**Background**

A small firm builds guide robots to order, each for a single customer such as a clinic, a library or an exhibition stand. The robot drives up to a visitor, lifts its face screen on a neck and talks. Customers ask for their own colours and for small changes to the body from one order to the next. The firm builds 40 a year.

**Goals**

- Drive indoors on hard floors and carpet at 0.8 m/s on the level, and up and down ramps of 10 degrees. Hold on such a ramp without power.
- Notice a stair edge and stop before any wheel goes over it.
- Show a picture of at least 7 inches, with its centre at least 500 mm above the floor when raised.
- From its driving position, raise the face by at least 80 mm and lean it forward by at least 150 mm. Turn it 40 degrees to each side, and look up at a standing adult 1.5 m away.
- Run for 3 hours at an average of 45 W.

**Constraints**

- In driving position it fits within 370 x 370 mm on the floor and 620 mm in height.
- One person lifts it: no more than 11 kg.
- It charges on the firm's floor dock, which serves packs of 21.6 V nominal and gives 25.6 V, 2 A on two pads 108 mm apart.
- It stands upright with the power off. Parked, it takes a push of 10 N on the head from the front or from behind, with the neck in any position.
- A finger caught between neck and body feels no more than 15 N. Bystanders can reach an emergency stop.
- The customer's staff change the battery in five minutes with one tool.

## Design

**What the numbers ask for**

I estimate 9 kg. The pieces add up nearer to 9.8 kg, so the load cases use 96 N. A 10 degree ramp pulls back with 96 x sin 10° = 17 N. At a wheel radius of 97 mm that is 0.8 N m per wheel. Stopping from 0.8 m/s at 2.5 m/s² takes 0.8² / 5 = 0.13 m, and 9.8 x 2.5 x 0.097 / 2 = 1.2 N m per wheel. The head weighs about 0.67 kg and is the neck's only load.

**Standing level and still gripping**

Two driven wheels and a rear caster would be simplest. The mass centre lies about 10 mm behind the axle and 152 mm high, so such a robot pitches forward at 9.81 x 10 / 152 = 0.65 m/s² and needs half a metre to stop. It needs a front support.

With four fixed supports the driven wheels lose the floor. The nose wheel stands 60 mm ahead of the axle and the trailing caster touches 111 mm behind it. At the foot of a 10 degree ramp the nose rises 10.6 mm and the axle 10.6 x 111 / 171 = 6.9 mm.

So nose wheel and caster are rigid in height, and both driven wheels sit on one 5 mm aluminium bridge. It slides 13 mm up and 13 mm down on two 10 mm rods in long ball bushings. The unit's own weight of about 40 N and two soft springs (3 to 13 N together) press the tyres down with 43 to 53 N. The nose wheel is an omni wheel, so it slides sideways in turns. The undercut nose leaves no room for it further forward.

A floating unit doesn't hold the body down when someone pushes it. When the robot parks, a sprung bolt goes under the bridge, with a gap of 2 mm, and a push must then lift the whole weight.

**Wheels with the motor inside**

A gearmotor on each axle, some 80 mm long, would fill the space over the drive board. I use frameless hub motors, rated 1.5 N m with a 4 N m peak, inside a 112 mm drum. Two 6001 bearings run on a 12 mm C45 axle with a 6 mm bore for the leads. With the whole robot on one wheel, 29 mm outboard of the clamp, the axle sees 96 x 29 / 159 = 18 MPa.

A spring-applied brake of 1.2 N m on each wheel gives 2 x 1.2 / 0.097 = 25 N without power, against 17 N on the ramp. The tyres need a friction of about 0.4 there.

**A neck that folds into the deck**

A telescopic column raises the face but can't lean it forward. One link of 270 mm from the front pivot would lie back to y = 189, past the tail at 151. Two links of 140 and 130 mm fit, and the lower one lies in a slot in the deck. The upper link is bowed, so that a finger has 26 mm of room at the elbow when it folds; a straight one would leave 10.

Worst torques, with links and head level:

- Base: head 0.67 x 9.81 x 0.35 = 2.3 N m, links 0.8 N m; rated 3.4.
- Elbow: about 1.6 N m; rated 1.8.
- Tilt: 0.67 x 9.81 x 0.08 = 0.5 N m; rated 0.6.
- Turn, face up: at most 0.67 x 9.81 x 0.053 = 0.35 N m; rated 0.4.

All four are bus servos with absolute encoders. The first three have brakes that hold the pose without current. The lower link is a fork of two 3 mm 6061 plates, with the servo's horn on one side and an F688 bearing on the other. If the horn plate alone takes the 8 N m peak, its slotted middle sees 8000 / 448 = 18 MPa. Two 6802 bearings carry the head, so the small turn servo only turns it.

**Fingers, stairs and the red button**

A soft sensing edge runs round the slot and switches at 10 N, which stops the neck and backs it off. Five time-of-flight sensors look for edges. The middle one reads the floor 316 mm ahead of the axle, 256 mm ahead of the nose wheel. The stop button stands on the rear shoulder; one contact opens the drive relays and the other the transistors in line with them.

**Making forty a year**

Shells, covers, wells and rims are PA12, sintered from powder, and most are painted. Moulds would need altering for each customer's change; a powder part needs only a new file and a new colour. In return I keep the shells' walls near 2.5 mm and hide the seams' laps behind the skin.

The chassis is flat 3 mm 5052 sheet, laser-cut, with a tray below and a plate above, joined by turned posts and the two guide rods. Clamps and head carrier are milled; hub parts, axles and pins are turned. The tyres are pressed from natural rubber and bonded on. Windows and face plate are laser-cut acrylic.

**Power and wires that move**

The pack is 6S2P lithium-ion: 21.6 V x 7 Ah = 151 Wh. Two brass contacts under the body, 108 mm apart, meet the dock. They are the lowest fixed parts, 22 mm above the floor.

The head's supply, picture data and USB run in a 12 mm spiral wrap along the lower link, then in a free loop to a plug on the head's back. Under the upper plate a clip takes any pull on them, and a free bight ahead of it takes up the wires that slide down as the neck rises. The servo bus runs inside the links. The leads to the drive unit have slack for its travel.

**Building and opening it**

Wheels, neck, head and upper plate are built on the bench. The tray gets nose wheel, wells, rods and bridge, then wheels, boards, battery shelf and the upper plate with its neck. Rear shell, brow, deck and head follow. The nose goes on last of the shells and comes off on two screws, which opens the way to fuse, boards and axle clamps. The battery slides out behind a hatch with two screws.

**Check against the brief**

- Speed: met; 470 degrees/s x 97 mm radius gives 0.8 m/s.
- Ramp of 10 degrees: met on torque, travel and brakes; grip isn't shown: at a friction of 0.3 the tyres hold only 0.3 x 43 = 13 N. The firm must name its ramps' surfaces, and they and carpet are to be tested.
- Stair edge: 130 mm to stop, about 220 mm at a friction of 0.3, of 256 mm; to be tested.
- Picture: met, 180 mm or 7.1 inches from corner to corner. The panel has 7.9 inches, but the frame cuts its corners; cuts 2 mm deeper would leave 180 - 4 = 176 mm, or 6.9 inches. Centre when raised: met, 579 mm.
- Rise and lean: met, about 100 and 230 mm in separate poses; leaning 150 mm forward, the face still stands about 90 mm higher.
- Turn: met, 45 degrees. The adult's eyes need about 34 degrees up, and the tilt allows it.
- Running time: met on paper with a new pack, 151 / 45 = 3.4 h; one below 3 x 45 = 135 Wh must be replaced.
- Size: met, 321 x 334 mm and 564 mm high. Mass: met, 9 to 9.8 kg.
- Dock: met on the pads, 2 x 54 = 108 mm apart; the charging diode must be chosen to drop 25.6 - 6 x 4.2 = 0.4 V.
- Upright without power: met; even with the neck stretched forward the mass centre lies about 7 x 547 / 96 = 40 mm behind the nose wheel's contact.
- Push of 10 N, parked: not certain in driving position, as estimated weights give about 11 N from behind at the top of the head, and 88 x (79 - 10) / 564 = 10.8 N from the front with the caster swung forward. Missed with the neck upright or stretched forward, where about 7 N from behind tips it. The short front footprint causes this. The nose wheel must move 40 mm forward, which with the neck upright gives 7 x 88 / 96 + 88 x 40 / 677 = 11.6 N even if the robot weighs only 9 kg. That needs a fuller nose, and the middle stair sensor must look 40 mm further ahead. With the neck stretched back at 50 degrees the mass centre lies about 18 mm behind the axle, and 88 x (79 - 18) / 634 = 8.5 N from the front tips it with the caster swung forward. So the caster's contact must come 15 mm further back, by a shorter trail and a shifted plate, which gives 10.5 N. With the neck upright, 10 N also puts 4.1, 2.7 and 1.4 N m on base, elbow and tilt, whose brakes slip at 4, 2.2 and 1; in driving position it puts 2.8 and 1.6 N m on elbow and tilt. The brakes must be stronger, or the firm must agree to a neck that yields.
- Finger force: not shown. Within 1 / 15 = 0.067 m of the base axis, the 1 N m that the closing neck may add to its weight exceeds 15 N, so its run-on after the edge switches must be worked out and tested. Emergency stop: open; at 232 mm above the floor an adult has to stoop to it, and ISO 13850 recommends at least 600 mm. The firm must say whether it will do or a radio stop is needed.
- Battery change: one hex key; the time is to be tested.

Trade-offs, for the firm to decide before release:

- With the bolt out for driving, about 9 N on the face lifts the nose wheel, and 4 N from behind would start to tip the robot with its neck upright. Driving slowly doesn't cure that, so the neck rises only while a switch in the latch reports the bolt in, and the robot drives only with its neck folded.
- The sensing edge guards the slot, not the elbow. So the elbow closes no further than in driving position, with 69 degrees between the links. That leaves 26 mm, where ISO 13854 asks for 25 for a finger; at 30 degrees the links would close to a few millimetres. Without power it takes some 35 N at the elbow to lift the neck off a finger. A red arrow on each side of the elbow tells people to lift there.
- The harness loop hangs in the open, and the joints have no seals beyond overlapping covers.
- With both wheels stalled, the motor bridges run hot, so the controller ends a stall after one second and closes the brakes.
- Some plugs of one type recur, on different boards and within one board, and only the length and route of their leads keep them apart. They must be numbered or keyed.

The model that follows doesn't have the nose wheel's and the caster's moves yet, nor the fuller nose and the sensor's new aim that go with them. They must be made before its release.

design.py (build123d, millimetres) builds the pieces and their assembly, and ends with product, the parts list, where each made piece names the folder of its shop programs. Its other words: bodies: what moves as one, the first standing still; joins: how the copies of a body hold; joints: a tree, each at 0 in the pose drawn; stops: copies that meet at the end of a range; rolls: how it runs on the floor; springs: their two ends; cables: drawn only; order: each copy with the way it comes from, and how far; show: about six seconds of the product at work; along: threaded on before the wire is fixed; yearly: how many are made in a year; spec: the ratings, loads, sizes and flows of such a product; drives: what moves each axis; tools: tool points with their payload. Part 1 of 4:

FILE: design.py
"""Wheeled companion robot with a folding neck and an octagonal face screen.

x runs along the axle to the robot's left, the nose points to -y, and the origin lies on the floor under the axle."""

import functools
import math

from build123d import *


# ---------------------------------------------------------------- body
BODY = [  # z, half width, front, rear
    (25, 135, -86, 123), (58, 143, -125, 134), (91, 149, -150, 142), (124, 152, -162, 148), (157, 154, -167, 151),
    (190, 154, -166, 149), (223, 150, -162, 143), (256, 140, -156, 133), (289, 125, -147, 121)]
FULLNESS = 3.35  # of the rounded-square plan: 2 is an ellipse
FLOOR_Z, RIM_Z = BODY[0][0], BODY[-1][0]
WALL, SEAM, RIM_R = 2.5, 0.5, 2
LAP, LAP_ROOT, LAP_OUT, LAP_IN = 6, 1.2, 2.9, 5  # lips behind the seams, and their depths under the skin
BELT_Z = 232  # level seam round the nose
SIDE_SEAM = [(-61, RIM_Z + 5), (-76, BELT_Z), (-54, 197), (-20, 100), (-20, 0)]  # y, z
TAIL_SEAM, TAIL_GROOVE = [(29, RIM_Z + 5), (64, 196)], (0.6, 0.8)  # y, z; side panels and tail are one piece, and their seam a groove
ARCH_Y, ARCH_R, ARCH_SEAM, WELL_X, WELL_WALL, WELL_REACH = -4, 122, 1.5, 112, 2, 145
WELL_FEET, WELL_EAR, WELL_FOOT_T, WELL_HEAD, WELL_HEAD_T = [(104, -36), (104, 38)], 10, 4, (102, -35), 9  # ears on the tray and under the upper plate
WINDOW_Z, WINDOW, WINDOW_Y, WINDOW_BEVEL, WINDOW_BLEND = 200, (87, 20), -161.5, 5, 3
GLASS, GLASS_T = (92, 24), 1.5
SOUND_Z, SOUND_PITCH, SOUND_D = 169, 6.4, 3.6
NOSE_EYE_Z, NOSE_EYE, NOSE_EYE_Y, NOSE_EYE_FLARE = 90, (10, 4), -147, 6
BEZEL_AT, BEZEL_LEAN, BEZEL_R, LENS_D = (0, -155.3, 259), 13, 14.3, 15
BEZEL_SEAT, BEZEL_FLANGE, BEZEL_SCREWS = 9, 2, [(-19, 0), (19, 0)]
RECESS_AT, RECESS, RECESS_FLOOR = (-8, 233), (50, 14), 143  # y, z; air inlet over each arch
SPEAKER_Z, SPEAKER_Y, SPEAKER_D, SPEAKER_RIM, SPEAKER_SCREWS = 160, -160, 40, 3, [(-27, 0), (27, 0)]
CONTACTS, CONTACT_BOSS = [(-54, -48), (54, -48)], 6
HATCH_X, HATCH_Z, HATCH_SEAT, HATCH_SCREWS, HATCH_RIBS = 78, (62, 120), 133, [(-70, 91), (70, 91)], (-40, 40)
PANEL_Y, PANEL_Z, PANEL = 144, 178, (34, 24)  # of the main switch
STOP_Y, STOP_Z, STOP_PAD_D, STOP_THREAD = 145, 232, 35, 22  # the stop button stands proud of the rear shoulder
VENT_Z, VENT, VENT_X, VENT_PITCH, VENTS = 191, (26, 3), 46, 8, 5  # on each side
# Cliff sensors: the left one's seat, and the degrees that it looks to the side and down. Their spots lie 290 ahead of the axle and 410 behind it, 177 to each side.
FRONT_CLIFF, REAR_CLIFF = ((104, -78, 105), 19, 25), ((96, 118, 140), 165, 25)
NOSE_CLIFF_DIP, NOSE_CLIFF_BACK = 28, 11  # a fifth looks through the nose's eye at the middle of the path, 316 ahead of the axle
CLIFF, CLIFF_FLANGE, CLIFF_BACK, CLIFF_EYE_D, CLIFF_SCREWS = (13, 25), 3, 9, 9, [(0, -9), (0, 9)]
FRONT_FEET, REAR_FEET = [(-40, -76), (40, -76)], [(x, y) for x in (-57, 57) for y in (10, 100)]  # shell screws

# ---------------------------------------------------------------- deck
DECK_Y, DECK_Z, DECK, DECK_LIP = -13, 277, (99, 109), 1
DISH_TOP, DISH_FOOT = (118, 127), (106, 116)  # half sizes of the slope inside the rim
RING_T, RING_PLAY = 3, 0.5
RING_IN, LEDGE, RING_LIGHT = (95, 105), (103, 113), (99, 109)
RING_Z = DECK_Z - DECK_LIP - RING_T
SLOT_Y, SLOT, SLOT_R, LINER_WALL = -11.5, (76, 196), 15, 2
EDGE, EDGE_R, EDGE_PROUD = (3.5, 4), 1.5, 1.5  # width and height of the slot's dark rim, a soft edge that senses a finger
LINER_LIP_T, LINER_PLAY, DECK_LEDGE, EDGE_LEAD_Y = 1.5, 0.3, (6, 2), -94
EDGE_Z = DECK_Z + EDGE_PROUD - EDGE[1]
LINER_LIP_Z, EDGE_LEAD = EDGE_Z - LINER_LIP_T, (SLOT[0] / 2 + EDGE[0] - 0.5, EDGE_LEAD_Y)
GLOW, GLOW_Z, GLOW_T = (156, 20), 261, 1  # slot diffusers
LINER_FEET = [(x, y) for x in (-35, 35) for y in (-40, 45)]
RIB_X, RIB_Z, STRIP = 48, 256, (140, 8, 2)
DECK_LEGS, DECK_LEG_D = [(-52.5, -6), (52.5, -6)], 8
BUTTON_AT, BUTTON, BUTTON_H, KEY_D, KEY_Y, KEY_DISH = (-65.5, -67), (62, 31), 2.5, 23, 15.5, (21, 0.5)
KEY_SPOTS = [(0, -KEY_Y), (0, KEY_Y)]
KEY_FLANGE, KEY_FLANGE_Z, KEY_PLAY, KEY_RECESS = (25.6, 0.9), 0.6, 0.3, 0.6
KEY_GAP, KEY_STROKE = 0.4, 0.25  # over the switch, and of the switch
KEY_BOARD_Z, KEY_SCREWS, KEY_SWITCH_H = 268, [(-8.5, 0), (8.5, 0)], 5
ANTENNAS = [(-72, 35), (72, 35)]

# ---------------------------------------------------------------- wheels (z along the axle, outward from the tyre's middle)
TYRE_D, TYRE_W, TYRE_SHOULDER, TRACK = 194, 30, 7, 278
AXLE_Z = TYRE_D / 2
COVER_D, COVER_H, COVER_CROWN, COVER_WALL = 162, 5.5, 1, 1.8
RIM_D, RIM_WALL, RIM_WEB = 160, 3.5, (2, 4.5)
CLIP_R, CLIP_W, CLIP_T, CLIP_BARB, CLIP_RETURN, CLIPS, PRY_NOTCH = 69, 12, 2.2, 0.8, 55, 3, (3, 10, 1.2)
AXLE_D, AXLE_BORE, AXLE_FLAT, AXLE_END = 12, 6, 1, -51
LEAD_HOLE_D, LEAD_HOLE_Z, LEAD_HOLE_ANGLE = 5, -13, 45
HUB_D, HUB_PCD, HUB_SCREWS, HUB_THREAD, MAGNET_D, STATOR_D, STATOR_SEAT = 112, 106, 6, 8, 100, 90, 15
DRUM_FLOOR, DRUM_MOUTH, LID_TOP, OUTER_BEARING_Z = -11.5, 12, 14, 8.5
INNER_BEARING_Z = DRUM_FLOOR - 8
CLAMP_OUT = WELL_X - 2  # the clamps rise and fall beside the wells
CLAMP_FACE = CLAMP_OUT - TRACK / 2
AXLE_BORE_END, AXLE_FLAT_END = LEAD_HOLE_Z + 6, CLAMP_FACE - 3
SEAT_FIT, SMALL_SEAT_FIT, SLIDING_FIT = 0.016, 0.01, 0.01  # the seats of outer races, and g6 journals, are so much under size
HUB_SEAT_R, HUB_FLOAT = (28 - SEAT_FIT) / 2, 0.2  # the lid's bearing floats on the axle
BRAKE_D, BRAKE_T, BRAKE_DISC, BRAKE_DISC_Z, BRAKE_SCREWS = 72, 14, (54, 1.5), -18.5, [(-8, -22), (8, -22)]
BRAKE_PILOT, BRAKE_THREAD, PILOT_PLAY, DISC_PLAY = 16, 7, 0.04, 0.3  # the axle's spacer centres the brake
DRUM_FLATS, DRUM_FLATS_END, DRUM_FLATS_LEAD = 32, -14.5, 0.5  # they drive the brake's disc
AXLE_PLUG_D, AXLE_PLUG_NOSE, LEAD_PLUG_L, LEAD_PLUG_OUTLET = 10, (7, 6), 19, (14, 12)
# Turned outlines: radius, z and, where there is one, the chamfer. Journals and seats are those of 6001 bearings, 12 x 28 x 8.
AXLE_OUT = [(AXLE_D / 2, AXLE_END, 0.8), (AXLE_D / 2, DRUM_FLOOR), (8.5, DRUM_FLOOR, 0.3), (8.5, 1, 0.3), (STATOR_SEAT / 2 + 0.02, 1),
            (STATOR_SEAT / 2 + 0.02, OUTER_BEARING_Z - HUB_FLOAT, 0.5), ((AXLE_D - SLIDING_FIT) / 2, OUTER_BEARING_Z - HUB_FLOAT),
            ((AXLE_D - SLIDING_FIT) / 2, OUTER_BEARING_Z + 8, 0.5)]
DRUM_OUT = [(17, INNER_BEARING_Z - 1.5, 0.5), (17, DRUM_FLOOR - 2.5), (HUB_D / 2, DRUM_FLOOR - 2.5, 1), (HUB_D / 2, DRUM_MOUTH, 0.3)]
DRUM_IN = [(12, INNER_BEARING_Z - 1.5), (12, INNER_BEARING_Z), (HUB_SEAT_R, INNER_BEARING_Z), (HUB_SEAT_R, DRUM_FLOOR, 0.5), (48, DRUM_FLOOR), (48, -8),
           (MAGNET_D / 2, -8), (MAGNET_D / 2, DRUM_MOUTH, 0.3)]
LID_OUT = [(17, OUTER_BEARING_Z, 0.5), (17, DRUM_MOUTH - 1.2), (MAGNET_D / 2 - 0.03, DRUM_MOUTH - 1.2, 0.3), (MAGNET_D / 2 - 0.03, DRUM_MOUTH),
           (HUB_D / 2, DRUM_MOUTH, 0.3), (HUB_D / 2, LID_TOP, 0.3), (17, LID_TOP), (17, OUTER_BEARING_Z + 9.5, 0.5)]
LID_IN = [(HUB_SEAT_R, OUTER_BEARING_Z, 0.5), (HUB_SEAT_R, OUTER_BEARING_Z + 8), (12, OUTER_BEARING_Z + 8), (12, OUTER_BEARING_Z + 9.5)]
SPACER_OUT = [((BRAKE_PILOT - PILOT_PLAY) / 2, CLAMP_FACE, 0.5), ((BRAKE_PILOT - PILOT_PLAY) / 2, INNER_BEARING_Z, 0.3)]
SPACER_IN = [((AXLE_D + PILOT_PLAY) / 2, CLAMP_FACE), ((AXLE_D + PILOT_PLAY) / 2, INNER_BEARING_Z, 0.3)]

# ---------------------------------------------------------------- chassis, all of it
PLATE_T, TRAY_Z, UPPER_Z, LUG_Z, LUG_T = 3, 35, 212, 259, 4
TRAY_TOP, UPPER_TOP = TRAY_Z + PLATE_T, UPPER_Z + PLATE_T
TRAY_HALF = [(78, -85), (111, -66), (111, 98), (84, 114)]
UPPER_X, UPPER_Y, UPPER_R = 108, (-126, 116), 22
POST_D, POSTS = 10, [(-100, -50), (100, -50)]
DECK_POSTS = [(x, DECK_Y + y) for y in (-71, 71) for x in (-90, 90)]
# The body stands on its rigid nose wheel and caster. Both hub motors sit on one bridge, which slides on two rods, so that the tyres keep half the weight
# on sills, in dips and at the foot of a ramp: 40 N of the unit's own, and 3 to 13 from its springs.
TRAVEL, ROD_D, RODS = 13, 10, [(96, 76), (-96, 76)]  # up and down
BRIDGE_T, BRIDGE_WEB, BRIDGE_ARM_X, BRIDGE_ARM_Y, BRIDGE_R, BRIDGE_WINDOW = 5, (-10, 46), 82, (-27, 99), 3, (70, 28)
SLIDE_D, SLIDE_L, SLIDE_FLANGE, SLIDE_SCREWS, SLIDE_COUNTERBORE = 19, 55, (25, 40, 6), [(0, -14.5), (0, 14.5)], (8, 4.1)  # LMH10LUU ball bushings
DROOP_STOP, SLIDE_WASHER = (24, 10.2, 2), (20, 10.5, 2)  # outside, bore, thickness
SLIDE_Z = TRAY_TOP + DROOP_STOP[2] + TRAVEL
BRIDGE_Z = SLIDE_Z + SLIDE_FLANGE[2]
BRIDGE_TOP, COIL_Z = BRIDGE_Z + BRIDGE_T, SLIDE_Z + SLIDE_L + SLIDE_WASHER[2]
COIL_D, COIL_WIRE, COIL_TURNS, COIL_FREE, COIL_FITTED = 16, 1, 16, 61, 40  # 0.19 N/mm, 4 N as fitted
SLEEVE_D, SLEEVE_SPIGOT, SLEEVE_BORE = 18, 13.4, ROD_D + 0.5
# When the brakes close, a bevelled bolt springs under the bridge, so the parked robot has all its weight against a push.
# The gap over the bolt lets it go in and out freely, whatever tyres, rollers and floor make of the bridge's height.
LATCH_AT, LATCH, LATCH_FOOT, LATCH_SCREWS = (45, BRIDGE_WEB[0] - 2), (24, 32, 24), (40, 12, 2.5), [(-16, -16), (16, -16)]
BOLT, BOLT_STROKE, BOLT_GAP = 9, 8, 2
CLAMP_T, CLAMP_W, CLAMP_TOP, CLAMP_SLIT, CLAMP_FEET, PINCH_Y = 20, 50, 14, 1.5, 16, -15
CLAMP_X, CLAMP_DROP = CLAMP_OUT - CLAMP_T / 2, AXLE_Z - BRIDGE_TOP
CLAMP_EDGE, CLAMP_THREAD, PINCH_THREAD = 2, 10.5, 12
CASTER_Y, CASTER_D, CASTER_TRAIL, CASTER_H, CASTER_SWEEP = 95, 50, 16, 63, 46
CASTER_PLATE_T, CASTER_HOLES = 2, [(x, y) for x in (-19, 19) for y in (-19, 19)]
SHELF_T, SHELF_X, SHELF_REAR, SHELF_LIP, SHELF_POSTS = 4, 80, 122, 24, [(x, y) for x in (-72, 72) for y in (66, 106)]
SHELF_Z = CASTER_H
SHELF_TOP = SHELF_Z + SHELF_T
BATTERY, BATTERY_FRONT, BATTERY_LOOP, PAD, PAD_X, PAD_SQUEEZE = (118, 72, 42), 54, (50, 11, 12), (24, 50, 3), 42, 0.3
BATTERY_Z = SHELF_TOP + PAD[2]
BATTERY_PLUG_AT, BATTERY_PLUG = (-26, 34), (10.2, 5.2, 8)  # XT30
THERMISTOR_AT, THERMISTOR_PLUG = (-12, 34), (6, 4.5, 6)  # JST PH
STRAP_T, STRAP_X, STRAP_Y = 1.5, BATTERY[0] / 2 + 0.4, (58, 114)
STRAP_UNDER = BATTERY_Z + BATTERY[2] + PAD[2] - PAD_SQUEEZE
NOSE_Y, NOSE_D, NOSE_W, NOSE_ROLLERS, NOSE_ROLLER, NOSE_SLEEVE = -60, 60, 24, 5, (11, 24), (8, 26)  # omni wheel
NOSE_CHEEK, NOSE_HOOD_D, NOSE_EAR, NOSE_SCREWS, NOSE_NOTCH = 18, 71, (10, 4), [(x, y) for x in (-25, 25) for y in (-15, 15)], (57, 15)
CAMERA, CAMERA_BACK, CAMERA_HOLES = (90, 25, 25), -134, 45  # stereo camera with two M3 at 45
BRACKET_T, BRACKET_X, BRACKET_SCREWS = 2, 42, [(-34, -120), (34, -120)]
HARNESS_SLOT_Y, HARNESS_SLOT, BUSH_WALL = -104, (27, 17), 1.3
P_CLIP_AT, P_CLIP_DROP = (-20, -5), 35  # a clip under the upper plate keeps a pull on the head's harness off the computer's plugs
P_CLIP_BORE, P_CLIP_D, P_CLIP_W, P_CLIP_T, P_CLIP_REACH = 6, 10, 9, 1, 11  # DIN 3016, with a rubber lining
UPPER_WINDOWS = [((-74, -45), (30, 44)), ((74, -45), (30, 44)), ((76, 15), (34, 50)), ((-72, 92), (30, 26)), ((72, 92), (30, 26))]
CONVERTER_AT, CONVERTER, CONVERTER_SCREWS = (-78, 17), (40, 52, 20), [(0, -31), (0, 31)]
BUFFER_Y, BUFFER = 12, (15, 25)
# Sheet sections: the corners of one face; the metal lies to the left of the way they run.
SHELF_SECTION = [(SHELF_REAR, SHELF_TOP), (BATTERY_FRONT - 0.2, SHELF_TOP), (BATTERY_FRONT - 0.2, SHELF_Z + SHELF_LIP)]
STRAP_SECTION = [(-SHELF_X, SHELF_TOP), (-STRAP_X, SHELF_TOP), (-STRAP_X, STRAP_UNDER), (STRAP_X, STRAP_UNDER), (STRAP_X, SHELF_TOP), (SHELF_X, SHELF_TOP)]
BRACKET_SECTION = [(-113, UPPER_Z), (CAMERA_BACK, UPPER_Z), (CAMERA_BACK, WINDOW_Z - 10)]
CONTACT_THREAD = 5.5
CONTACT_OUT = [(8, -3, 0.8), (8, 0), (4, 0), (4, CONTACT_BOSS, 0.3)]

BOARD_T, BOARD_R, BOARD_HOLE, SMALL_BOARD_HOLE, STANDOFF = 1.6, 3, 3.2, 2.7, 10
POWER_Y, POWER_BOARD, POWER_HOLES, POWER_SPACER = -49, (150, 72), (140, 60), 35  # over the nose wheel
POWER_SOCKETS = {"battery": (-56, 28), "thermistor": (-42, 30), "main": (-5, -8), "drive": (45, 23), "neck": (45, 5), "stop": (-69, 6), "dock": (-56, -31),
                 "computer": (63, -3), "control": (63, -21)}
DRIVE_Y, DRIVE_BOARD, DRIVE_HOLES, DRIVE_STANDOFF = sum(BRIDGE_WEB) / 2, (130, 54), (120, 44), 14  # it rides on the bridge
DRIVE_SOCKETS = {"power": (0, -21), "right": (-58, 0), "left": (58, 0), "control": (0, 22), "left brake": (50.5, 22), "right brake": (-50.5, 22),
                 "cliff 1": (40, -22), "cliff 2": (-40, -22), "cliff 3": (40, 22), "cliff 4": (-40, 22), "latch": (50.5, -22)}
CONTROL_Y, CONTROL_BOARD, CONTROL_HOLES = -38, (100, 56), (90, 46)
CONTROL_SOCKETS = {"power": (-27, 23), "drive": (-8.5, 23), "computer": (4, 23), "neck": (28, 22), "base servo": (8, -23), "servos": (26, -23), "speaker": (-28, -23),
                   "cliff 5": (-12, -23), "edge": (-45, -2), "keys": (45, -10), "strip 1": (45, 6), "strip 2": (-45, -12), "ring": (-45, 8)}
KEY_BOARD, KEY_SOCKET = (24, 52), (0, 0)
LAMP_BOARD, LAMP_AT, LAMP_DEPTH, LAMP_SCREWS, LAMP_SOCKET = (22, 56), (-79, 1), 8, [(0, -23), (0, 23)], (5, 12)
COMPUTER_Y, COMPUTER, COMPUTER_HOLES = 68, (100, 80), (90, 70)
MODULE_H, SINK, SINK_SCREWS, FAN, FAN_HOLES = 8, (60, 42, 16), [(-26, 0), (26, 0)], (40, 10), 32  # 40 mm fan, holes at 32

# ---------------------------------------------------------------- neck (x across, y along each link)
NECK_AT, NECK_ANGLE, ELBOW_ANGLE, FACE_ANGLE = (-81, 265), 9, 69, 28
LOWER_L, UPPER_L = 140, 130
LOWER_W, LOWER_R, LOWER_EDGE, LOWER_WALL = 63, 25, 11, 2
FORK_X, FORK_T, FORK_R = 23.5, 3, 16  # inner face of the link plates, which is the horns' face
HOOD_W, HOOD_R, HOOD_EDGE, HOOD_WALL, HOOD_HOLE_D, HOOD_HOLE_ANGLE = 45, 24, 9, 1.7, 9, 35
HOOD_MARK_X, HOOD_MARK_D, HOOD_MARK_ANGLE = 9, 3, 71  # small hole low on its front
HOOD_DROP = 45
NECK_NOTCH, ELBOW_NOTCH = 15, 40
GUIDE_Y, GUIDE, GUIDE_BORE, GUIDE_NECK, LINK_VENT_Y, LINK_MARK = 64, (19, 17, 18), 14, (8, 10), 47, (20, 40)
CAP_D, CAP_T = 22, 1
LIFT_MARK, LIFT_MARK_T = [(113.5, -2), (126.5, -2), (120, 9)], 0.6  # y, z; arrow beside the elbow, filled with red paint: lift here
LOWER_SPACERS, SPACER_D, LOWER_SCREWS = [(48, 0), (92, 0)], 12, [(28, -10), (112, -10)]
UPPER_W, UPPER_HALF, UPPER_EDGE, UPPER_WALL = 45, 18, 6, 1.7
KNEE_ANGLE, KNEE_R, UPPER_PLATE_HALF, CHEEK_T = 33, 45, 14.5, 2  # the bow leaves a finger 26 mm at the elbow when the neck folds
UPPER_SCREW = 42  # from each joint, along its leg of the bow
SERVO_X = 17  # half the depth of the neck servos' cases
BIG_SERVO = dict(head=13.75, tail=44.75, width=33.5, screws=[(y, z) for y in (20, 38) for z in (-12, 12)])
MID_SERVO = dict(head=11.25, tail=35.25, width=28.5, screws=[(y, z) for y in (17, 29) for z in (-10, 10)])
SMALL_SERVO = dict(head=9.5, tail=24.5, width=20, screws=[(y, z) for y in (14, 21) for z in (-7, 7)])
SMALL_SERVO_X, HORN_D, HORN_PCD, HORN_PILOT, SMALL_HORN_PCD = 13, 21, 16, 6, 10
SERVO_BRAKE, CENTRE_SCREW = (20, 10), (4, 5)  # the can on a servo's tail; the shoulder that centres the yoke on its horn
FOOT_W, FOOT_REACH, FOOT_TOP, FOOT_NUTS = 34, 34, -14, [(28, -10), (28, 10)]
FOOT_SECTION = [(SERVO_X, FOOT_TOP), (SERVO_X, UPPER_TOP - NECK_AT[1]), (FOOT_REACH, UPPER_TOP - NECK_AT[1])]
SPRING_R, SPRING_WIRE, SPRING_HOLE = 11, 1.2, 1.6
RACE_FLANGE, PIN_FLOAT, SEAT_LEAD = (18, 1.1), 0.2, 0.3  # of the F688 bearings, whose flanges lie on the links' outsides
RACE_END, PIN_R = FORK_X + FORK_T + RACE_FLANGE[1] - SERVO_X, (8 - SLIDING_FIT) / 2
PIN_OUT = [(2.97, -1.5, 0.3), (2.97, 0), (PIN_R, 0, 0.3), (PIN_R, RACE_END + PIN_FLOAT), (5.2, RACE_END + PIN_FLOAT), (5.2, 12.2, 0.3)]
PIN_IN = [(1.7, -1.5), (1.7, 10), (3.1, 10), (3.1, 12.2)]
YOKE_WEB, YOKE_SPAN, YOKE_R, YOKE_TAB, TURN_AHEAD = 24, (10, 28), 13, 10.5, 30
YOKE_SECTION = [(-FORK_X, -YOKE_R), (-FORK_X, YOKE_WEB), (FORK_X, YOKE_WEB), (FORK_X, -YOKE_R)]
STUB_PILOT, STUB_COLLAR, STUB_H, STUB_R = 4, 2, 16, (15 - SLIDING_FIT) / 2  # journal of two 6802 bearings
STUB_OUT = [(STUB_PILOT / 2 - 0.03, -2.5, 0.3), (STUB_PILOT / 2 - 0.03, 0), (8.75, 0, 0.3), (8.75, STUB_COLLAR, 0.3), (STUB_R, STUB_COLLAR), (STUB_R, STUB_H, 0.4)]
TURN_GAP, TURN_SPACER, STUB_SPACER = 3.9, (23.9, 21), (17.5, 15.1)  # between the two bearings' outer races, and their inner races
KEEPER_PCD = 29  # three screws keep the outer races in the carrier

# ---------------------------------------------------------------- head (x across, y up the face, z out of it)
FACE, FACE_FLATS = (99.5, 98), (53.5, 40)  # half width and height; half lengths of the top and side edges
BEVEL, BEVEL_DEPTH, HEAD_WALL, FACE_T, FACE_RIM = 8, 16.5, 2, 2, 1.5
HEAD_DEPTH, BACK_INSET = 32, 28
FACE_UP, FACE_AHEAD = 44, 83  # from the tilt axis
SCREEN, SCREEN_CORNER, LAMPS, LAMP_R = (121, 164), (15, 17), [(-83, 13), (-76, 1), (-83, -11)], 5
SENSOR_AT, SENSOR_WINDOW = (79, -11), (9, 9)
LIGHT_SENSOR = (14, 14, 3)
DISPLAY, FOAM_T, FOAM_W = (124, 168, 5), 4, 8
BACK_PLATE, BACK_PLATE_T, BACK_PLATE_DEPTH = (120, 150), 1.5, 12
BACK_PLATE_SCREWS = [(x, y) for x in (-70, 70) for y in (-48, 48)]
HEAD_SCREW_INSET, HEAD_SCREW_SEAT = 5, 19
CARRIER_W, CARRIER_LEDGE, CARRIER_BACK, CARRIER_H, CARRIER_HOLES, CARRIER_BORE = 38, 18, 6, 47, 30, 21  # four M3 on a 30 square
CARRIER_THREADS = {2: 5.5, 3: 7}  # depths by size
TURN_DEPTH = FACE_AHEAD - TURN_AHEAD
CARRIER_Y = YOKE_WEB + FORK_T + STUB_COLLAR - FACE_UP
CARRIER_FRONT = BACK_PLATE_DEPTH + BACK_PLATE_T - TURN_DEPTH
CARRIER_SCREWS = [(x * CARRIER_HOLES / 2, CARRIER_LEDGE / 2 + z * CARRIER_HOLES) for x in (-1, 1) for z in (0, 1)]
ADAPTER_AT, ADAPTER, ADAPTER_HOLES, HEAD_STANDOFF = (40, -22), (36, 70), (28, 62), 6
MIC_AT, MIC, MIC_DEPTH, MIC_PORT_D = (0, 92), (84, 10), 8, 1.5  # behind the face's upper margin
MIC_SCREWS, MIC_PORTS = [(-25, 0), (25, 0)], [(-38, 0), (-12, 0), (12, 0), (38, 0)]
HARNESS_D, HARNESS_IN, HARNESS_SOCKET, HARNESS_PLUG = 12, (46, -32), (14, 24), (10, 20, 14)  # its plug goes into the head's back from outside
HARNESS_LEAN, HARNESS_BOOT = 45, (13, 8, 13)  # the plug's boot leans outboard, clear of the yoke at full turn: its diameter, root and length
LEAD_IN, LEAD_SOCKET, LEAD_PLUG = (-39, -38), (12, 7, 10), (9.5, 4.5, 9)  # and so does the turn servo's

# ---------------------------------------------------------------- fasteners
PITCH = {2: 0.4, 2.5: 0.45, 3: 0.5, 4: 0.7, 5: 0.8}
CLEAR = {2: 2.4, 2.2: 2.6, 2.5: 2.9, 3: 3.4, 4: 4.5, 5: 5.5}
PILOT = 1.7  # for 2.2 tapping screws in PA12
STANDOFF_HOLE, CLINCH_HOLE, INSERT_HOLE = 4.2, 5.4, 4
SCREW_HEADS = {  # diameter, height, key
    "ISO4762": {2: (3.8, 2, 1.5), 2.5: (4.5, 2.5, 2), 3: (5.5, 3, 2.5), 4: (7, 4, 3), 5: (8.5, 5, 4)},
    "ISO7380": {2.5: (4.7, 1.4, 1.5), 3: (5.7, 1.65, 2), 4: (7.6, 2.2, 2.5)},
    "TAPPING": {2.2: (4.2, 1.8, 0)}}
BEARINGS = {"F688": (8, 10.6, 16, 5), "6001": (12, 17.1, 28, 8), "6802": (15, 17.9, 24, 5)}  # bore, inner ring, outside, width
NECK_SEAT, TURN_SEAT = BEARINGS["F688"][2] - SMALL_SEAT_FIT, BEARINGS["6802"][2] - SMALL_SEAT_FIT
TURN_SEAT_DEPTH = 2 * BEARINGS["6802"][3] + TURN_GAP


# ================================================================ features that the pieces share
def level(z):
    return Plane.XY.offset(z)


def across(x):
    """The plane at x, with y and z as its axes."""
    return Plane.YZ.offset(x)


def upright(y, z=0):
    """The plane at y, with x and z as its axes; it faces forward."""
    return Plane((0, y, z), x_dir=(1, 0, 0), z_dir=(0, -1, 0))


def square(size, at=(0, 0)):
    return [(at[0] + x * size[0] / 2, at[1] + y * size[1] / 2) for x in (-1, 1) for y in (-1, 1)]


def circle_of(pcd, count, start=45):
    return [(pcd / 2 * math.cos(math.radians(start + k * 360 / count)), pcd / 2 * math.sin(math.radians(start + k * 360 / count))) for k in range(count)]


def shifted(spots, at):
    return [(x + at[0], y + at[1]) for x, y in spots]


def raise_sketch(sketch, plane, length, mode):
    extrude(sketch.sketch, amount=abs(length), dir=plane.z_dir * math.copysign(1, length), mode=mode)


def pins(plane, spots, d, length, mode=Mode.ADD):
    with BuildSketch(plane) as sketch:
        with Locations(*spots):
            Circle(d / 2)
    raise_sketch(sketch, plane, length, mode)


def holes(plane, spots, d, depth):
    pins(plane, spots, d, depth, Mode.SUBTRACT)


def pads(plane, spots, size, length, radius=0, mode=Mode.ADD):
    with BuildSketch(plane) as sketch:
        with Locations(*spots):
            if radius >= min(size) / 2:
                SlotOverall(max(size), min(size), rotation=0 if size[0] > size[1] else 90)
            elif radius:
                RectangleRounded(*size, radius)
            else:
                Rectangle(*size)
    raise_sketch(sketch, plane, length, mode)


def pockets(plane, spots, size, depth, radius=0):
    pads(plane, spots, size, depth, radius, Mode.SUBTRACT)


def block(xs, ys, zs, mode=Mode.ADD):
    pads(level(zs[0]), [(sum(xs) / 2, sum(ys) / 2)], (abs(xs[1] - xs[0]), abs(ys[1] - ys[0])), zs[1] - zs[0], mode=mode)


def prism(plane, corners, length, radius=0, mode=Mode.ADD):
    with BuildSketch(plane) as sketch:
        Polygon(*corners, align=None)
        if radius:
            fillet(sketch.vertices(), radius)
    raise_sketch(sketch, plane, length, mode)


def chamfered(outline, ends=0):
    """A turned outline with its chamfers as points. At its ends a chamfer runs inward (ends=-1, a shaft) or outward (1, a bore)."""
    points = []
    for k, (r, z, *size) in enumerate(outline):
        if not size:
            points.append((r, z))
            continue
        for near in (k - 1, k + 1):
            way = Vector(outline[near][0] - r, outline[near][1] - z).normalized() if 0 <= near < len(outline) else Vector(ends, 0)
            points.append((r + way.X * size[0], z + way.Y * size[0]))
    return points


def turned(outside, inside=None, mode=Mode.ADD):
    """Revolves an outline about z."""
    bore = chamfered(inside, 1) if inside else [(0, outside[0][1]), (0, outside[-1][1])]
    with BuildSketch(Plane.XZ) as sketch:
        Polygon(*chamfered(outside, -1), *bore[::-1], align=None)
    revolve(sketch.sketch, Axis.Z, mode=mode)


def blind_threads(plane, spots, d, depth):
    """Tapped holes into the plane, drilled three pitches deeper than the thread."""
    core, drilled = (d - PITCH[d]) / 2, depth + 3 * PITCH[d]
    with BuildPart(mode=Mode.PRIVATE) as hole:
        turned([(0.01, -drilled - 0.6 * core), (core, -drilled), (core, -depth), (d / 2, -depth), (d / 2, 0)])
    add([plane.location * Pos(*spot) * hole.part for spot in spots], mode=Mode.SUBTRACT)


def race_seat(plane, spots, d, thickness):
    """Bores through a sheet, against the plane's normal, each with a lead-in."""
    with BuildPart(mode=Mode.PRIVATE) as seat:
        turned([(d / 2, -thickness), (d / 2, -SEAT_LEAD), (d / 2 + SEAT_LEAD, 0)])
    add([plane.location * Pos(*spot) * seat.part for spot in spots], mode=Mode.SUBTRACT)


def bent(plane, section, thickness, length, mode=Mode.ADD):
    """Sheet of one thickness along a section, with inside radii of one thickness."""
    points = [Vector(*p) for p in section]
    lefts = [Vector(0, 0, 1).cross(b - a).normalized() * thickness for a, b in zip(points, points[1:])]
    others = [points[0] + lefts[0], *(p + a + b for p, a, b in zip(points[1:], lefts, lefts[1:])), points[-1] + lefts[-1]]
    with BuildSketch(plane) as sketch:
        Polygon(*others, *points[::-1], align=None)
        for k, (a, b) in enumerate(zip(lefts, lefts[1:]), 1):
            inner, outer = (others[k], points[k]) if a.cross(b).Z > 0 else (points[k], others[k])
            fillet(sketch.vertices().sort_by_distance(inner)[0], thickness)
            fillet(sketch.vertices().sort_by_distance(outer)[0], 2 * thickness)
    raise_sketch(sketch, plane, length, mode)


def mirrored(part):
    with BuildPart() as other:
        mirror(part, Plane.YZ)
    return other.part


# ================================================================ the body's skin
def plan(half, front, rear, z):
    """The body's rounded-square outline at one height."""
    points = []
    for k in range(33):
        s, c = math.sin(k * math.pi / 16), math.cos(k * math.pi / 16)
        r = (abs(s) ** FULLNESS + abs(c) ** FULLNESS) ** (-1 / FULLNESS)
        points.append(Vector(half * r * c, (front + rear) / 2 + (rear - front) / 2 * r * s, z))
    way = Vector(0, (points[1] - points[0]).length * 0.98, 0)
    return Wire([Edge.make_spline(points[k:k + 17], [way * turn, way * -turn], parameters=list(range(17)), scale=False) for k, turn in ((0, 1), (16, -1))])


def deck_plan(size, z, more=0):
    return plan(size[0] + more, DECK_Y - size[1] - more, DECK_Y + size[1] + more, z)


def deck_disc(size, z, height, more=0, mode=Mode.ADD):
    extrude(Face(deck_plan(size, z, more)), amount=height, dir=(0, 0, 1), mode=mode)


@functools.cache
def skin(depth=0):
    """The body as one solid, or what lies deeper than depth under its sides."""
    sections = []
    for k, (z, *sizes) in enumerate(BODY):
        below, above = BODY[max(k - 1, 0)], BODY[min(k + 1, len(BODY) - 1)]
        steps = [depth * math.hypot(1, (above[i] - below[i]) / (above[0] - below[0])) for i in (1, 2, 3)]
        sections.append(plan(sizes[0] - steps[0], sizes[1] + steps[1], sizes[2] - steps[2], z))
    return Solid.make_loft(sections)


def cut_arches():
    for side in (-1, 1):
        holes(across(side * (WELL_X - SEAM)), [(ARCH_Y, AXLE_Z)], 2 * ARCH_R, side * 60)


def dish(more=0):
    """The hollow inside the rim, or that and so much more."""
    return Solid.make_loft([deck_plan(DISH_FOOT, RING_Z - more, more), deck_plan(DISH_FOOT, DECK_Z, more), deck_plan(DISH_TOP, RIM_Z + 0.1, more)], ruled=True)


@functools.cache
def casing():
    """The three shells before they are parted: walls, floor, rim, the ledge for the light ring, and the arches."""
    with BuildPart() as room:
        add(skin(WALL))
        block((-200, 200), (-200, 200), (FLOOR_Z + WALL, RIM_Z - WALL), Mode.INTERSECT)
        add(Solid.make_loft([deck_plan(DISH_FOOT, RING_Z - WALL, WALL), deck_plan(DISH_FOOT, DECK_Z - 1, WALL), deck_plan(DISH_TOP, RIM_Z - 1, WALL)], ruled=True), mode=Mode.SUBTRACT)
    with BuildPart() as shell:
        add(skin())
        fillet(shell.faces().sort_by(Axis.Z)[-1].edges(), RIM_R)
        add(room.part, mode=Mode.SUBTRACT)
        add(dish(), mode=Mode.SUBTRACT)
        deck_disc(LEDGE, RING_Z - 5, 6, mode=Mode.SUBTRACT)
        cut_arches()
    return shell.part


def beside_seam(shift, far, mode=Mode.ADD):
    """All that lies between the side seam, moved along y by shift, and y = far."""
    prism(across(-200), [(y + shift, z) for y, z in SIDE_SEAM] + [(far, 0), (far, SIDE_SEAM[0][1])], 400, mode=mode)


def under_skin(part, depth=LAP_ROOT):
    """What a boss or rib keeps inside the wall that it grows from."""
    with BuildPart() as kept:
        add(part)
        add(skin(depth), mode=Mode.INTERSECT)
    return kept.part


def lap(root, lip):
    """A lip that grows from the wall in root, and lies behind the neighbour in lip."""
    with BuildPart() as strip:
        add(under_skin(root))
        add(under_skin(lip, LAP_OUT))
        add(skin(LAP_IN), mode=Mode.SUBTRACT)
    return strip.part


def deck_lugs(spots):
    """Ribbed lugs that sit on the deck posts."""
    with BuildPart() as lugs:
        for x, y in spots:
            side = math.copysign(1, x)
            pads(level(LUG_Z), [(x + side * 24, y)], (60, 12), LUG_T, 6)
            prism(upright(y + 1.25), [(x + side * 6, LUG_Z + 1), (x + side * 55, LUG_Z + 1), (x + side * 55, RING_Z - 1), (x + side * 14, RING_Z - 1), (x + side * 14, RING_Z - 4)], 2.5)
        holes(level(LUG_Z), spots, CLEAR[3], LUG_T)
    return under_skin(lugs.part)


def floor_bosses(spots):
    """Bosses that reach up to the tray, for M3 screws from below."""
    pins(level(FLOOR_Z + 1), spots, 10, TRAY_Z - FLOOR_Z - 1)
    holes(level(FLOOR_Z), spots, CLEAR[3], TRAY_Z - FLOOR_Z)
    holes(level(FLOOR_Z), spots, 6.5, 5)


def cliff_seat(at, splay, dip, side=1):
    """The plane that a cliff sensor is screwed to; its beam runs against the normal."""
    splay, dip = math.radians(splay), math.radians(dip)
    beam = Vector(side * math.sin(splay) * math.cos(dip), -math.cos(splay) * math.cos(dip), -math.sin(dip))
    return Plane((side * at[0], *at[1:]), x_dir=beam.cross(Vector(0, 0, 1)).normalized(), z_dir=-beam)


def cliff_holes(seat):
    holes(seat, [(0, 0)], CLIFF_EYE_D, -50)
    holes(seat, CLIFF_SCREWS, PILOT, -8)


NOSE_CLIFF = cliff_seat((0, NOSE_EYE_Y, NOSE_EYE_Z), 0, NOSE_CLIFF_DIP).offset(NOSE_CLIFF_BACK)
CLIFF_SEATS = [cliff_seat(*sensor, side) for sensor in (FRONT_CLIFF, REAR_CLIFF) for side in (1, -1)] + [NOSE_CLIFF]


def make_lower_front_shell():
    with BuildPart() as root:
        block((-200, 200), (-200, SIDE_SEAM[1][0] - LAP - 2), (BELT_Z - LAP, BELT_Z - SEAM))
    with BuildPart() as lip:
        block((-200, 200), (-200, SIDE_SEAM[1][0] - LAP - 2), (BELT_Z - LAP + 1, BELT_Z + LAP))
    with BuildPart() as seats:  # for the window's glass, the speaker and the cliff sensor
        pads(upright(WINDOW_Y + GLASS_T, WINDOW_Z), [(0, 0)], (GLASS[0] + 11, GLASS[1] + 11), 12, 20)
        pins(upright(SPEAKER_Y, SPEAKER_Z), [(0, 0)], SPEAKER_D + 4, 12)
        pins(upright(SPEAKER_Y + SPEAKER_RIM, SPEAKER_Z), SPEAKER_SCREWS, 6, 12)
        holes(upright(SPEAKER_Y, SPEAKER_Z), [(0, 0)], SPEAKER_D - 4, 12)
        pads(NOSE_CLIFF, [(0, 0)], (CLIFF[0] + 2, CLIFF[1]), -30, 3)
    with BuildPart() as shell:
        add(casing())
        beside_seam(-ARCH_SEAM, -200, Mode.INTERSECT)
        block((-200, 200), (-200, 200), (BELT_Z - SEAM / 2, RIM_Z + 5), Mode.SUBTRACT)
        add(lap(root.part, lip.part))
        add(under_skin(seats.part))
        for back, more in ((WINDOW_Y, 0), (WINDOW_Y - WINDOW_BEVEL, 2 * WINDOW_BEVEL)):  # bevelled window
            with BuildSketch(upright(back, WINDOW_Z)):
                SlotOverall(WINDOW[0] + more, WINDOW[1] + more)
        loft(ruled=True, mode=Mode.SUBTRACT)
        fillet(shell.faces().sort_by(SortBy.AREA)[-1].inner_wires()[0].edges(), WINDOW_BLEND)
        pockets(upright(WINDOW_Y, WINDOW_Z), [(0, 0)], (GLASS[0] + 0.6, GLASS[1] + 0.6), -3, 20)
        sound = [(k * SOUND_PITCH, 0) for k in (-1, 0, 1)] + [(k * SOUND_PITCH, -0.85 * SOUND_PITCH) for k in (-0.5, 0.5)]
        holes(upright(SPEAKER_Y, SOUND_Z), sound, SOUND_D, 12)
        holes(upright(SPEAKER_Y + SPEAKER_RIM, SPEAKER_Z), SPEAKER_SCREWS, PILOT, 6)
        holes(NOSE_CLIFF, [(0, 0)], CLIFF_EYE_D, -3.5)
        holes(NOSE_CLIFF, CLIFF_SCREWS, PILOT, -8)
        pockets(NOSE_CLIFF, [(0, 0)], NOSE_EYE, -30, 2)
        for back, more in ((NOSE_EYE_Y, 0), (NOSE_EYE_Y - NOSE_EYE_FLARE, NOSE_EYE_FLARE)):  # the eye's flared lip
            with BuildSketch(upright(back, NOSE_EYE_Z)):
                SlotOverall(NOSE_EYE[0] + more, NOSE_EYE[1] + more)
        loft(ruled=True, mode=Mode.SUBTRACT)
        floor_bosses(FRONT_FEET)
        pins(level(FLOOR_Z + 1), CONTACTS, 14, CONTACT_BOSS - 1)
        holes(level(FLOOR_Z), CONTACTS, 8.4, CONTACT_BOSS)
        pockets(level(FLOOR_Z), [(0, NOSE_Y + 10)], (NOSE_NOTCH[0], NOSE_HOOD_D + 22), NOSE_NOTCH[1], 4)  # slides over the nose wheel
    return shell.part


BEZEL_PLANE = Plane(BEZEL_AT, x_dir=(1, 0, 0), z_dir=(0, -math.cos(math.radians(BEZEL_LEAN)), math.sin(math.radians(BEZEL_LEAN))))


def make_upper_front_shell():
    with BuildPart() as bosses:
        pins(BEZEL_PLANE.offset(-BEZEL_SEAT), BEZEL_SCREWS, 6, BEZEL_SEAT)
    with BuildPart() as shell:
        add(casing())
        beside_seam(-SEAM / 2, -200, Mode.INTERSECT)
        block((-200, 200), (-200, 200), (0, BELT_Z + SEAM / 2), Mode.SUBTRACT)
        add(deck_lugs(DECK_POSTS[:2]))
        add(under_skin(bosses.part))
        with BuildSketch(BEZEL_PLANE):
            RegularPolygon(BEZEL_R + 0.3, 6)
        extrude(amount=5, both=True, mode=Mode.SUBTRACT)
        holes(BEZEL_PLANE.offset(-BEZEL_SEAT), BEZEL_SCREWS, PILOT, 7)
    return shell.part


def hatch_outline(more, mode=Mode.ADD):
    pads(upright(100), [(0, sum(HATCH_Z) / 2)], (2 * (HATCH_X + more), HATCH_Z[1] - HATCH_Z[0] + 2 * more), -60, 8 + more, mode)


def tail_seam():
    """The groove that runs from the light ring over the rim and down to each arch."""
    width, depth = TAIL_GROOVE
    with BuildPart() as kept:
        add(skin(depth))
        block((-200, 200), (-200, 200), (FLOOR_Z, RIM_Z - depth), Mode.INTERSECT)
        add(dish(depth), mode=Mode.SUBTRACT)
    with BuildPart() as groove:
        prism(across(-200), shifted(TAIL_SEAM, (-width / 2, 0)) + shifted(TAIL_SEAM[::-1], (width / 2, 0)), 400)
        add(kept.part, mode=Mode.SUBTRACT)
    return groove.part

def make_rear_shell():
    lip_z = (BELT_Z + SEAM, LUG_Z + 9)
    with BuildPart() as root:
        beside_seam(SEAM, 200)
        beside_seam(LAP, 201, Mode.SUBTRACT)
        block((-200, 200), (-200, 200), lip_z, Mode.INTERSECT)
    with BuildPart() as lip:
        beside_seam(-LAP, 200)
        beside_seam(LAP - 1, 201, Mode.SUBTRACT)
        block((-200, 200), (-200, 200), lip_z, Mode.INTERSECT)
    with BuildPart() as hatch_root:
        hatch_outline(5)
        hatch_outline(1, Mode.SUBTRACT)
    with BuildPart() as hatch_lip:
        hatch_outline(4)
        pockets(upright(100), [(0, BATTERY_Z + BATTERY[2] / 2)], (BATTERY[0] + 6, BATTERY[2] + 5), -60, 3)
    with BuildPart() as hatch_bosses:
        pins(upright(HATCH_SEAT - 7), HATCH_SCREWS, 12, -15)
    with BuildPart() as blisters:  # behind the side recesses and the switch panel
        for side in (-1, 1):
            pads(across(side * (RECESS_FLOOR - 2)), [RECESS_AT], RECESS, side * 15, 2)
        pads(upright(PANEL_Y - 2, PANEL_Z), [(0, 0)], (PANEL[0] + 5, PANEL[1] + 5), -15, 8)
    with BuildPart() as cliff_bosses:
        for seat in CLIFF_SEATS[2:4]:
            pads(seat, [(0, 0)], CLIFF, -35, 3)
    with BuildPart() as stop_pad:
        pins(upright(STOP_Y, STOP_Z), [(0, 0)], STOP_PAD_D, 15)
        add(skin(LAP_ROOT), mode=Mode.SUBTRACT)
    with BuildPart() as shell:
        add(casing())
        beside_seam(SEAM / 2, 200, Mode.INTERSECT)
        add(tail_seam(), mode=Mode.SUBTRACT)
        hatch_outline(0, Mode.SUBTRACT)
        add(lap(root.part, lip.part))
        add(lap(hatch_root.part, hatch_lip.part))
        add(under_skin(hatch_bosses.part, LAP_OUT + 1))
        holes(upright(HATCH_SEAT), HATCH_SCREWS, 9, -10)
        holes(upright(HATCH_SEAT), HATCH_SCREWS, INSERT_HOLE, 7)
        add(deck_lugs(DECK_POSTS[2:]))
        add(under_skin(blisters.part))
        for side in (-1, 1):
            for x, size in ((RECESS_FLOOR, (RECESS[0] - 10, 3)), (RECESS_FLOOR + 8, RECESS)):
                with BuildSketch(across(side * x)):
                    with Locations(RECESS_AT):
                        Rectangle(*size)
            loft(ruled=True, mode=Mode.SUBTRACT)
            pockets(across(side * RECESS_FLOOR), [RECESS_AT], (RECESS[0] - 10, 3), -side * 3)
        pockets(upright(PANEL_Y, PANEL_Z), [(0, 0)], PANEL, -15, 6)
        pockets(upright(PANEL_Y, PANEL_Z), [(0, 0)], (19.2, 12.9), 3)  # cut-out of a 21 x 15 rocker switch
        add(stop_pad.part)
        holes(upright(STOP_Y - WALL, STOP_Z), [(0, 0)], STOP_PAD_D - 2 * WALL, 15)
        holes(upright(STOP_Y, STOP_Z), [(0, 0)], STOP_THREAD + 0.3, WALL)  # 22.3 panel hole of IEC 60947-5-1
        add(under_skin(cliff_bosses.part))
        for seat in CLIFF_SEATS[2:4]:
            cliff_holes(seat)
        pockets(upright(135, VENT_Z), [(side * (VENT_X + k * VENT_PITCH), 0) for side in (-1, 1) for k in range(VENTS)], VENT[::-1], -20, VENT[1])
        add(Pos(0, CASTER_Y, 0) * caster_room(), mode=Mode.SUBTRACT)
        floor_bosses(REAR_FEET)
    return shell.part


def caster_room():
    """What the caster sweeps as it swivels; cooling air comes in here too."""
    with BuildPart() as room:
        turned([(CASTER_SWEEP, 0), (CASTER_SWEEP, CASTER_D + 1, 12)])
    return room.part


def make_battery_hatch():
    with BuildPart() as inside:
        pins(upright(HATCH_SEAT), HATCH_SCREWS, 8.4, -12)
        pads(upright(BATTERY_FRONT + BATTERY[1] + 0.2), [(x, BATTERY_Z + BATTERY[2] / 2) for x in HATCH_RIBS], (2.5, 32), -25)
    with BuildPart() as hatch:
        hatch_outline(-SEAM)
        add(skin(), mode=Mode.INTERSECT)
        add(skin(WALL), mode=Mode.SUBTRACT)
        add(under_skin(inside.part))
        holes(upright(HATCH_SEAT), HATCH_SCREWS, CLEAR[3], -12)
        holes(upright(HATCH_SEAT + 2), HATCH_SCREWS, 6.2, -12)
    return hatch.part


def make_left_wheel_well():
    with BuildPart() as fender:
        pins(across(WELL_X + 1), [(ARCH_Y, AXLE_Z)], 2 * (ARCH_R - SEAM), WELL_REACH - WELL_X - 1)
        holes(across(WELL_X), [(ARCH_Y, AXLE_Z)], 2 * (ARCH_R - SEAM - WELL_WALL), 60)
        add(skin(WALL + 1), mode=Mode.INTERSECT)
    with BuildPart() as cliff_boss:  # the front sensor looks out ahead of the tyre
        pads(CLIFF_SEATS[0], [(0, 0)], CLIFF, -50, 3)
        block((0, WELL_X + 1), (-200, 0), (0, RIM_Z), Mode.INTERSECT)
    with BuildPart() as well:
        pins(across(WELL_X), [(ARCH_Y, AXLE_Z)], 2 * (ARCH_R - SEAM), WELL_WALL)
        add(skin(), mode=Mode.INTERSECT)
        add(fender.part)
        add(under_skin(cliff_boss.part, WALL + 1))
        cliff_holes(CLIFF_SEATS[0])
        pockets(across(WELL_X), [(0, AXLE_Z)], (BRAKE_D + 3, BRAKE_D + 3 + 2 * TRAVEL), WELL_WALL, BRAKE_D)  # the brake rises and falls in it
        for spots, z, height in ((WELL_FEET, TRAY_TOP, WELL_FOOT_T), ([WELL_HEAD], UPPER_Z, -WELL_HEAD_T)):
            pins(level(z), spots, WELL_EAR, height)
            for x, y in spots:
                block((x, WELL_X + 1), (y - WELL_EAR / 2, y + WELL_EAR / 2), (z, z + height))
        holes(level(TRAY_TOP), WELL_FEET, CLEAR[3], WELL_FOOT_T)
        holes(level(UPPER_Z), [WELL_HEAD], PILOT, -WELL_HEAD_T)
    return well.part


def make_right_wheel_well():
    return mirrored(make_left_wheel_well())


def make_depth_window():
    with BuildPart() as glass:
        pads(Plane.XY, [(0, 0)], GLASS, GLASS_T, 20)
    return glass.part


def make_camera_bezel():
    with BuildPart() as bezel:
        with BuildSketch(level(-BEZEL_SEAT)):
            RegularPolygon(BEZEL_R, 6)
        extrude(amount=BEZEL_SEAT + 0.8)
        pads(level(-BEZEL_SEAT), [(0, 0)], (45, 2 * BEZEL_R - 3), -BEZEL_FLANGE, 6)
        holes(level(1), [(0, 0)], LENS_D + 0.4, -15)
        chamfer(bezel.faces().sort_by(Axis.Z)[-1].inner_wires()[0].edges(), 0.8)
        holes(level(-BEZEL_SEAT), BEZEL_SCREWS, CLEAR[2.2], -BEZEL_FLANGE)
    return bezel.part


def make_speaker_box():  # z runs back from the speaker's seat
    with BuildPart() as box:
        turned([(SPEAKER_D / 2 + 2.2, 0.3), (SPEAKER_D / 2 + 2.2, 20, 2)])
        pads(level(SPEAKER_RIM), [(0, 0)], (2 * SPEAKER_SCREWS[1][0] + 7, 7), 2, 4)
        turned([(SPEAKER_D / 2 + 0.3, 0), (SPEAKER_D / 2 + 0.3, SPEAKER_RIM), (SPEAKER_D / 2 - 1.5, SPEAKER_RIM), (SPEAKER_D / 2 - 1.5, 6), (SPEAKER_D / 2, 7.5), (SPEAKER_D / 2, 18, 1)], mode=Mode.SUBTRACT)
        holes(level(SPEAKER_RIM), SPEAKER_SCREWS, CLEAR[2.2], 2)
        holes(level(17), [(0, 0)], 3.5, 3)
    return box.part


def make_charging_contact():
    with BuildPart() as contact:
        turned(CONTACT_OUT)
        blind_threads(level(CONTACT_BOSS), [(0, 0)], 3, CONTACT_THREAD)
    return contact.part


# ================================================================ deck
def slot_outline(z, height, more, mode=Mode.ADD):
    pads(level(z), [(0, SLOT_Y)], (SLOT[0] + 2 * more, SLOT[1] + 2 * more), height, SLOT_R + more, mode)


def make_deck():
    under = DECK_Z - WALL
    with BuildPart() as deck:
        slot_outline(under, LINER_LIP_Z - DECK_LEDGE[1] - under, DECK_LEDGE[0])  # the liner's lip holds the deck down by this ledge
        deck_disc(RING_IN, RIB_Z, DECK_Z - RIB_Z, -RING_PLAY, Mode.INTERSECT)
        deck_disc(RING_IN, under, WALL - DECK_LIP, -RING_PLAY)
        deck_disc(DECK, DECK_Z - DECK_LIP, DECK_LIP)
        pads(level(under), [(-RIB_X - 1, SLOT_Y), (RIB_X + 1, SLOT_Y)], (2, STRIP[0] + 10), RIB_Z - under)  # carry the slot's lights
        pads(level(under), [(s * 71, y) for s in (-1, 1) for y in (-20, 8)], (42, 2), -6)
        pins(level(under), DECK_LEGS, DECK_LEG_D, UPPER_TOP + 0.4 - under)  # come down on the upper plate when a hand leans on the deck
        pads(level(under), [BUTTON_AT], (KEY_BOARD[0] + 2, 9), KEY_BOARD_Z + BOARD_T - under, 2)  # seat of the key board
        slot_outline(RIB_Z, 30, LINER_WALL + LINER_PLAY, Mode.SUBTRACT)
        slot_outline(LINER_LIP_Z, 30, EDGE[0] + LINER_PLAY, Mode.SUBTRACT)
        holes(level(LINER_LIP_Z), [EDGE_LEAD], 3.5, -DECK_LEDGE[1])
        holes(level(KEY_BOARD_Z), shifted(KEY_SCREWS, BUTTON_AT), 6, 10)
        holes(level(KEY_BOARD_Z), shifted(KEY_SPOTS, BUTTON_AT), 14, 10)
        holes(level(DECK_Z), shifted(KEY_SPOTS, BUTTON_AT), KEY_FLANGE[0] + 2 * KEY_PLAY, -KEY_RECESS)  # room for the keys' flanges
    return deck.part


def make_light_ring():
    with BuildPart() as ring:
        deck_disc(DISH_FOOT, 0, RING_T, -RING_PLAY)
        deck_disc(RING_IN, 0, RING_T, mode=Mode.SUBTRACT)
    return ring.part


def make_slot_liner():
    with BuildPart() as liner:
        slot_outline(UPPER_TOP, LINER_LIP_Z - UPPER_TOP, LINER_WALL)
        slot_outline(LINER_LIP_Z, LINER_LIP_T, EDGE[0])
        slot_outline(UPPER_TOP, 70, 0, Mode.SUBTRACT)
        holes(level(LINER_LIP_Z), [EDGE_LEAD], 1.8, LINER_LIP_T)  # notch for the sensing edge's lead
        pads(level(UPPER_TOP), [(x + math.copysign(0.5, x), y) for x, y in LINER_FEET], (7, 10), 3, 1.5)
        holes(level(UPPER_TOP), LINER_FEET, CLEAR[2.5], 3)
        for side in (-1, 1):
            pockets(across(side * SLOT[0] / 2), [(SLOT_Y, GLOW_Z)], (GLOW[0] - 4, GLOW[1] - 4), side * LINER_WALL, 2)
            pockets(across(side * (SLOT[0] / 2 + LINER_WALL)), [(SLOT_Y, GLOW_Z)], (GLOW[0] + 0.6, GLOW[1] + 0.6), -side * GLOW_T, 3)
    return liner.part


def make_slot_diffuser():
    with BuildPart() as diffuser:
        pads(Plane.XY, [(0, 0)], GLOW, GLOW_T, 3)
    return diffuser.part


def make_button_pad():  # z = 0 is the deck
    board_top = KEY_BOARD_Z + BOARD_T - DECK_Z
    with BuildPart() as pad:
        pads(Plane.XY, [(0, 0)], BUTTON[::-1], BUTTON_H, BUTTON[1])
        fillet(pad.faces().sort_by(Axis.Z)[-1].edges(), 1)
        holes(Plane.XY, KEY_SPOTS, KEY_D + 2 * KEY_PLAY, BUTTON_H)
        holes(Plane.XY, KEY_SPOTS, KEY_FLANGE[0] + 2 * KEY_PLAY, KEY_FLANGE_Z + KEY_FLANGE[1])
        pins(Plane.XY, KEY_SCREWS, 5.4, board_top)
        holes(level(board_top), KEY_SCREWS, PILOT, 6.5)
    return pad.part


def make_deck_key():  # z = 0 is the deck; the switch under the plunger returns it, and the flange keeps it in the pad
    with BuildPart() as key:
        pins(level(KEY_FLANGE_Z), [(0, 0)], KEY_D, BUTTON_H - KEY_FLANGE_Z)
        chamfer(key.faces().sort_by(Axis.Z)[-1].edges(), 0.3)
        with BuildSketch(Plane.XZ):  # dished for the finger
            with BuildLine():
                Polyline((0, BUTTON_H - KEY_DISH[1]), (0, BUTTON_H), (KEY_DISH[0] / 2, BUTTON_H))
                TangentArc((0, BUTTON_H - KEY_DISH[1]), (KEY_DISH[0] / 2, BUTTON_H), tangent=(1, 0))
            make_face()
        revolve(axis=Axis.Z, mode=Mode.SUBTRACT)
        pins(level(KEY_FLANGE_Z), [(0, 0)], *KEY_FLANGE)
        pins(level(KEY_FLANGE_Z), [(0, 0)], 4, KEY_BOARD_Z + BOARD_T + KEY_SWITCH_H + KEY_GAP - DECK_Z - KEY_FLANGE_Z)  # plunger
    return key.part


# ================================================================ wheels
HUB_HOLES = circle_of(HUB_PCD, HUB_SCREWS, 0)


def make_tyre():
    with BuildPart() as tyre:
        turned([(TYRE_D / 2, -TYRE_W / 2), (TYRE_D / 2, TYRE_W / 2)], [(RIM_D / 2, -TYRE_W / 2), (RIM_D / 2, TYRE_W / 2)])
        fillet(tyre.edges().filter_by(GeomType.CIRCLE).group_by(SortBy.RADIUS)[-1], TYRE_SHOULDER)
    return tyre.part


def make_wheel_rim():
    outer, inner, hub = RIM_D / 2 - 0.05, RIM_D / 2 - RIM_WALL, HUB_D / 2 + 0.2
    with BuildPart() as rim:
        turned([(outer, -TYRE_W / 2, 0.8), (outer, TYRE_W / 2)], [(inner, -TYRE_W / 2), (inner, TYRE_W / 2, 0.5)])
        turned([(inner + 1, RIM_WEB[0]), (inner + 1, RIM_WEB[1]), (hub + 2.5, RIM_WEB[1]), (hub + 2.5, LID_TOP + 2, 0.8)],
               [(hub, RIM_WEB[0], 0.5), (hub, LID_TOP), (47, LID_TOP), (47, LID_TOP + 2)])
        with BuildSketch(level(RIM_WEB[1])):
            with PolarLocations((hub + inner) / 2 + 1, 2 * CLIPS, 30):
                Rectangle(inner - hub, 2.5)
        extrude(amount=6)
        with BuildSketch(level(RIM_WEB[0])):  # windows for the cover's clips
            with PolarLocations(CLIP_R - 2, CLIPS):
                Rectangle(4.2, CLIP_W + 0.6)
        extrude(amount=RIM_WEB[1] - RIM_WEB[0], mode=Mode.SUBTRACT)
        holes(level(LID_TOP), HUB_HOLES, CLEAR[3], 2)
    return rim.part
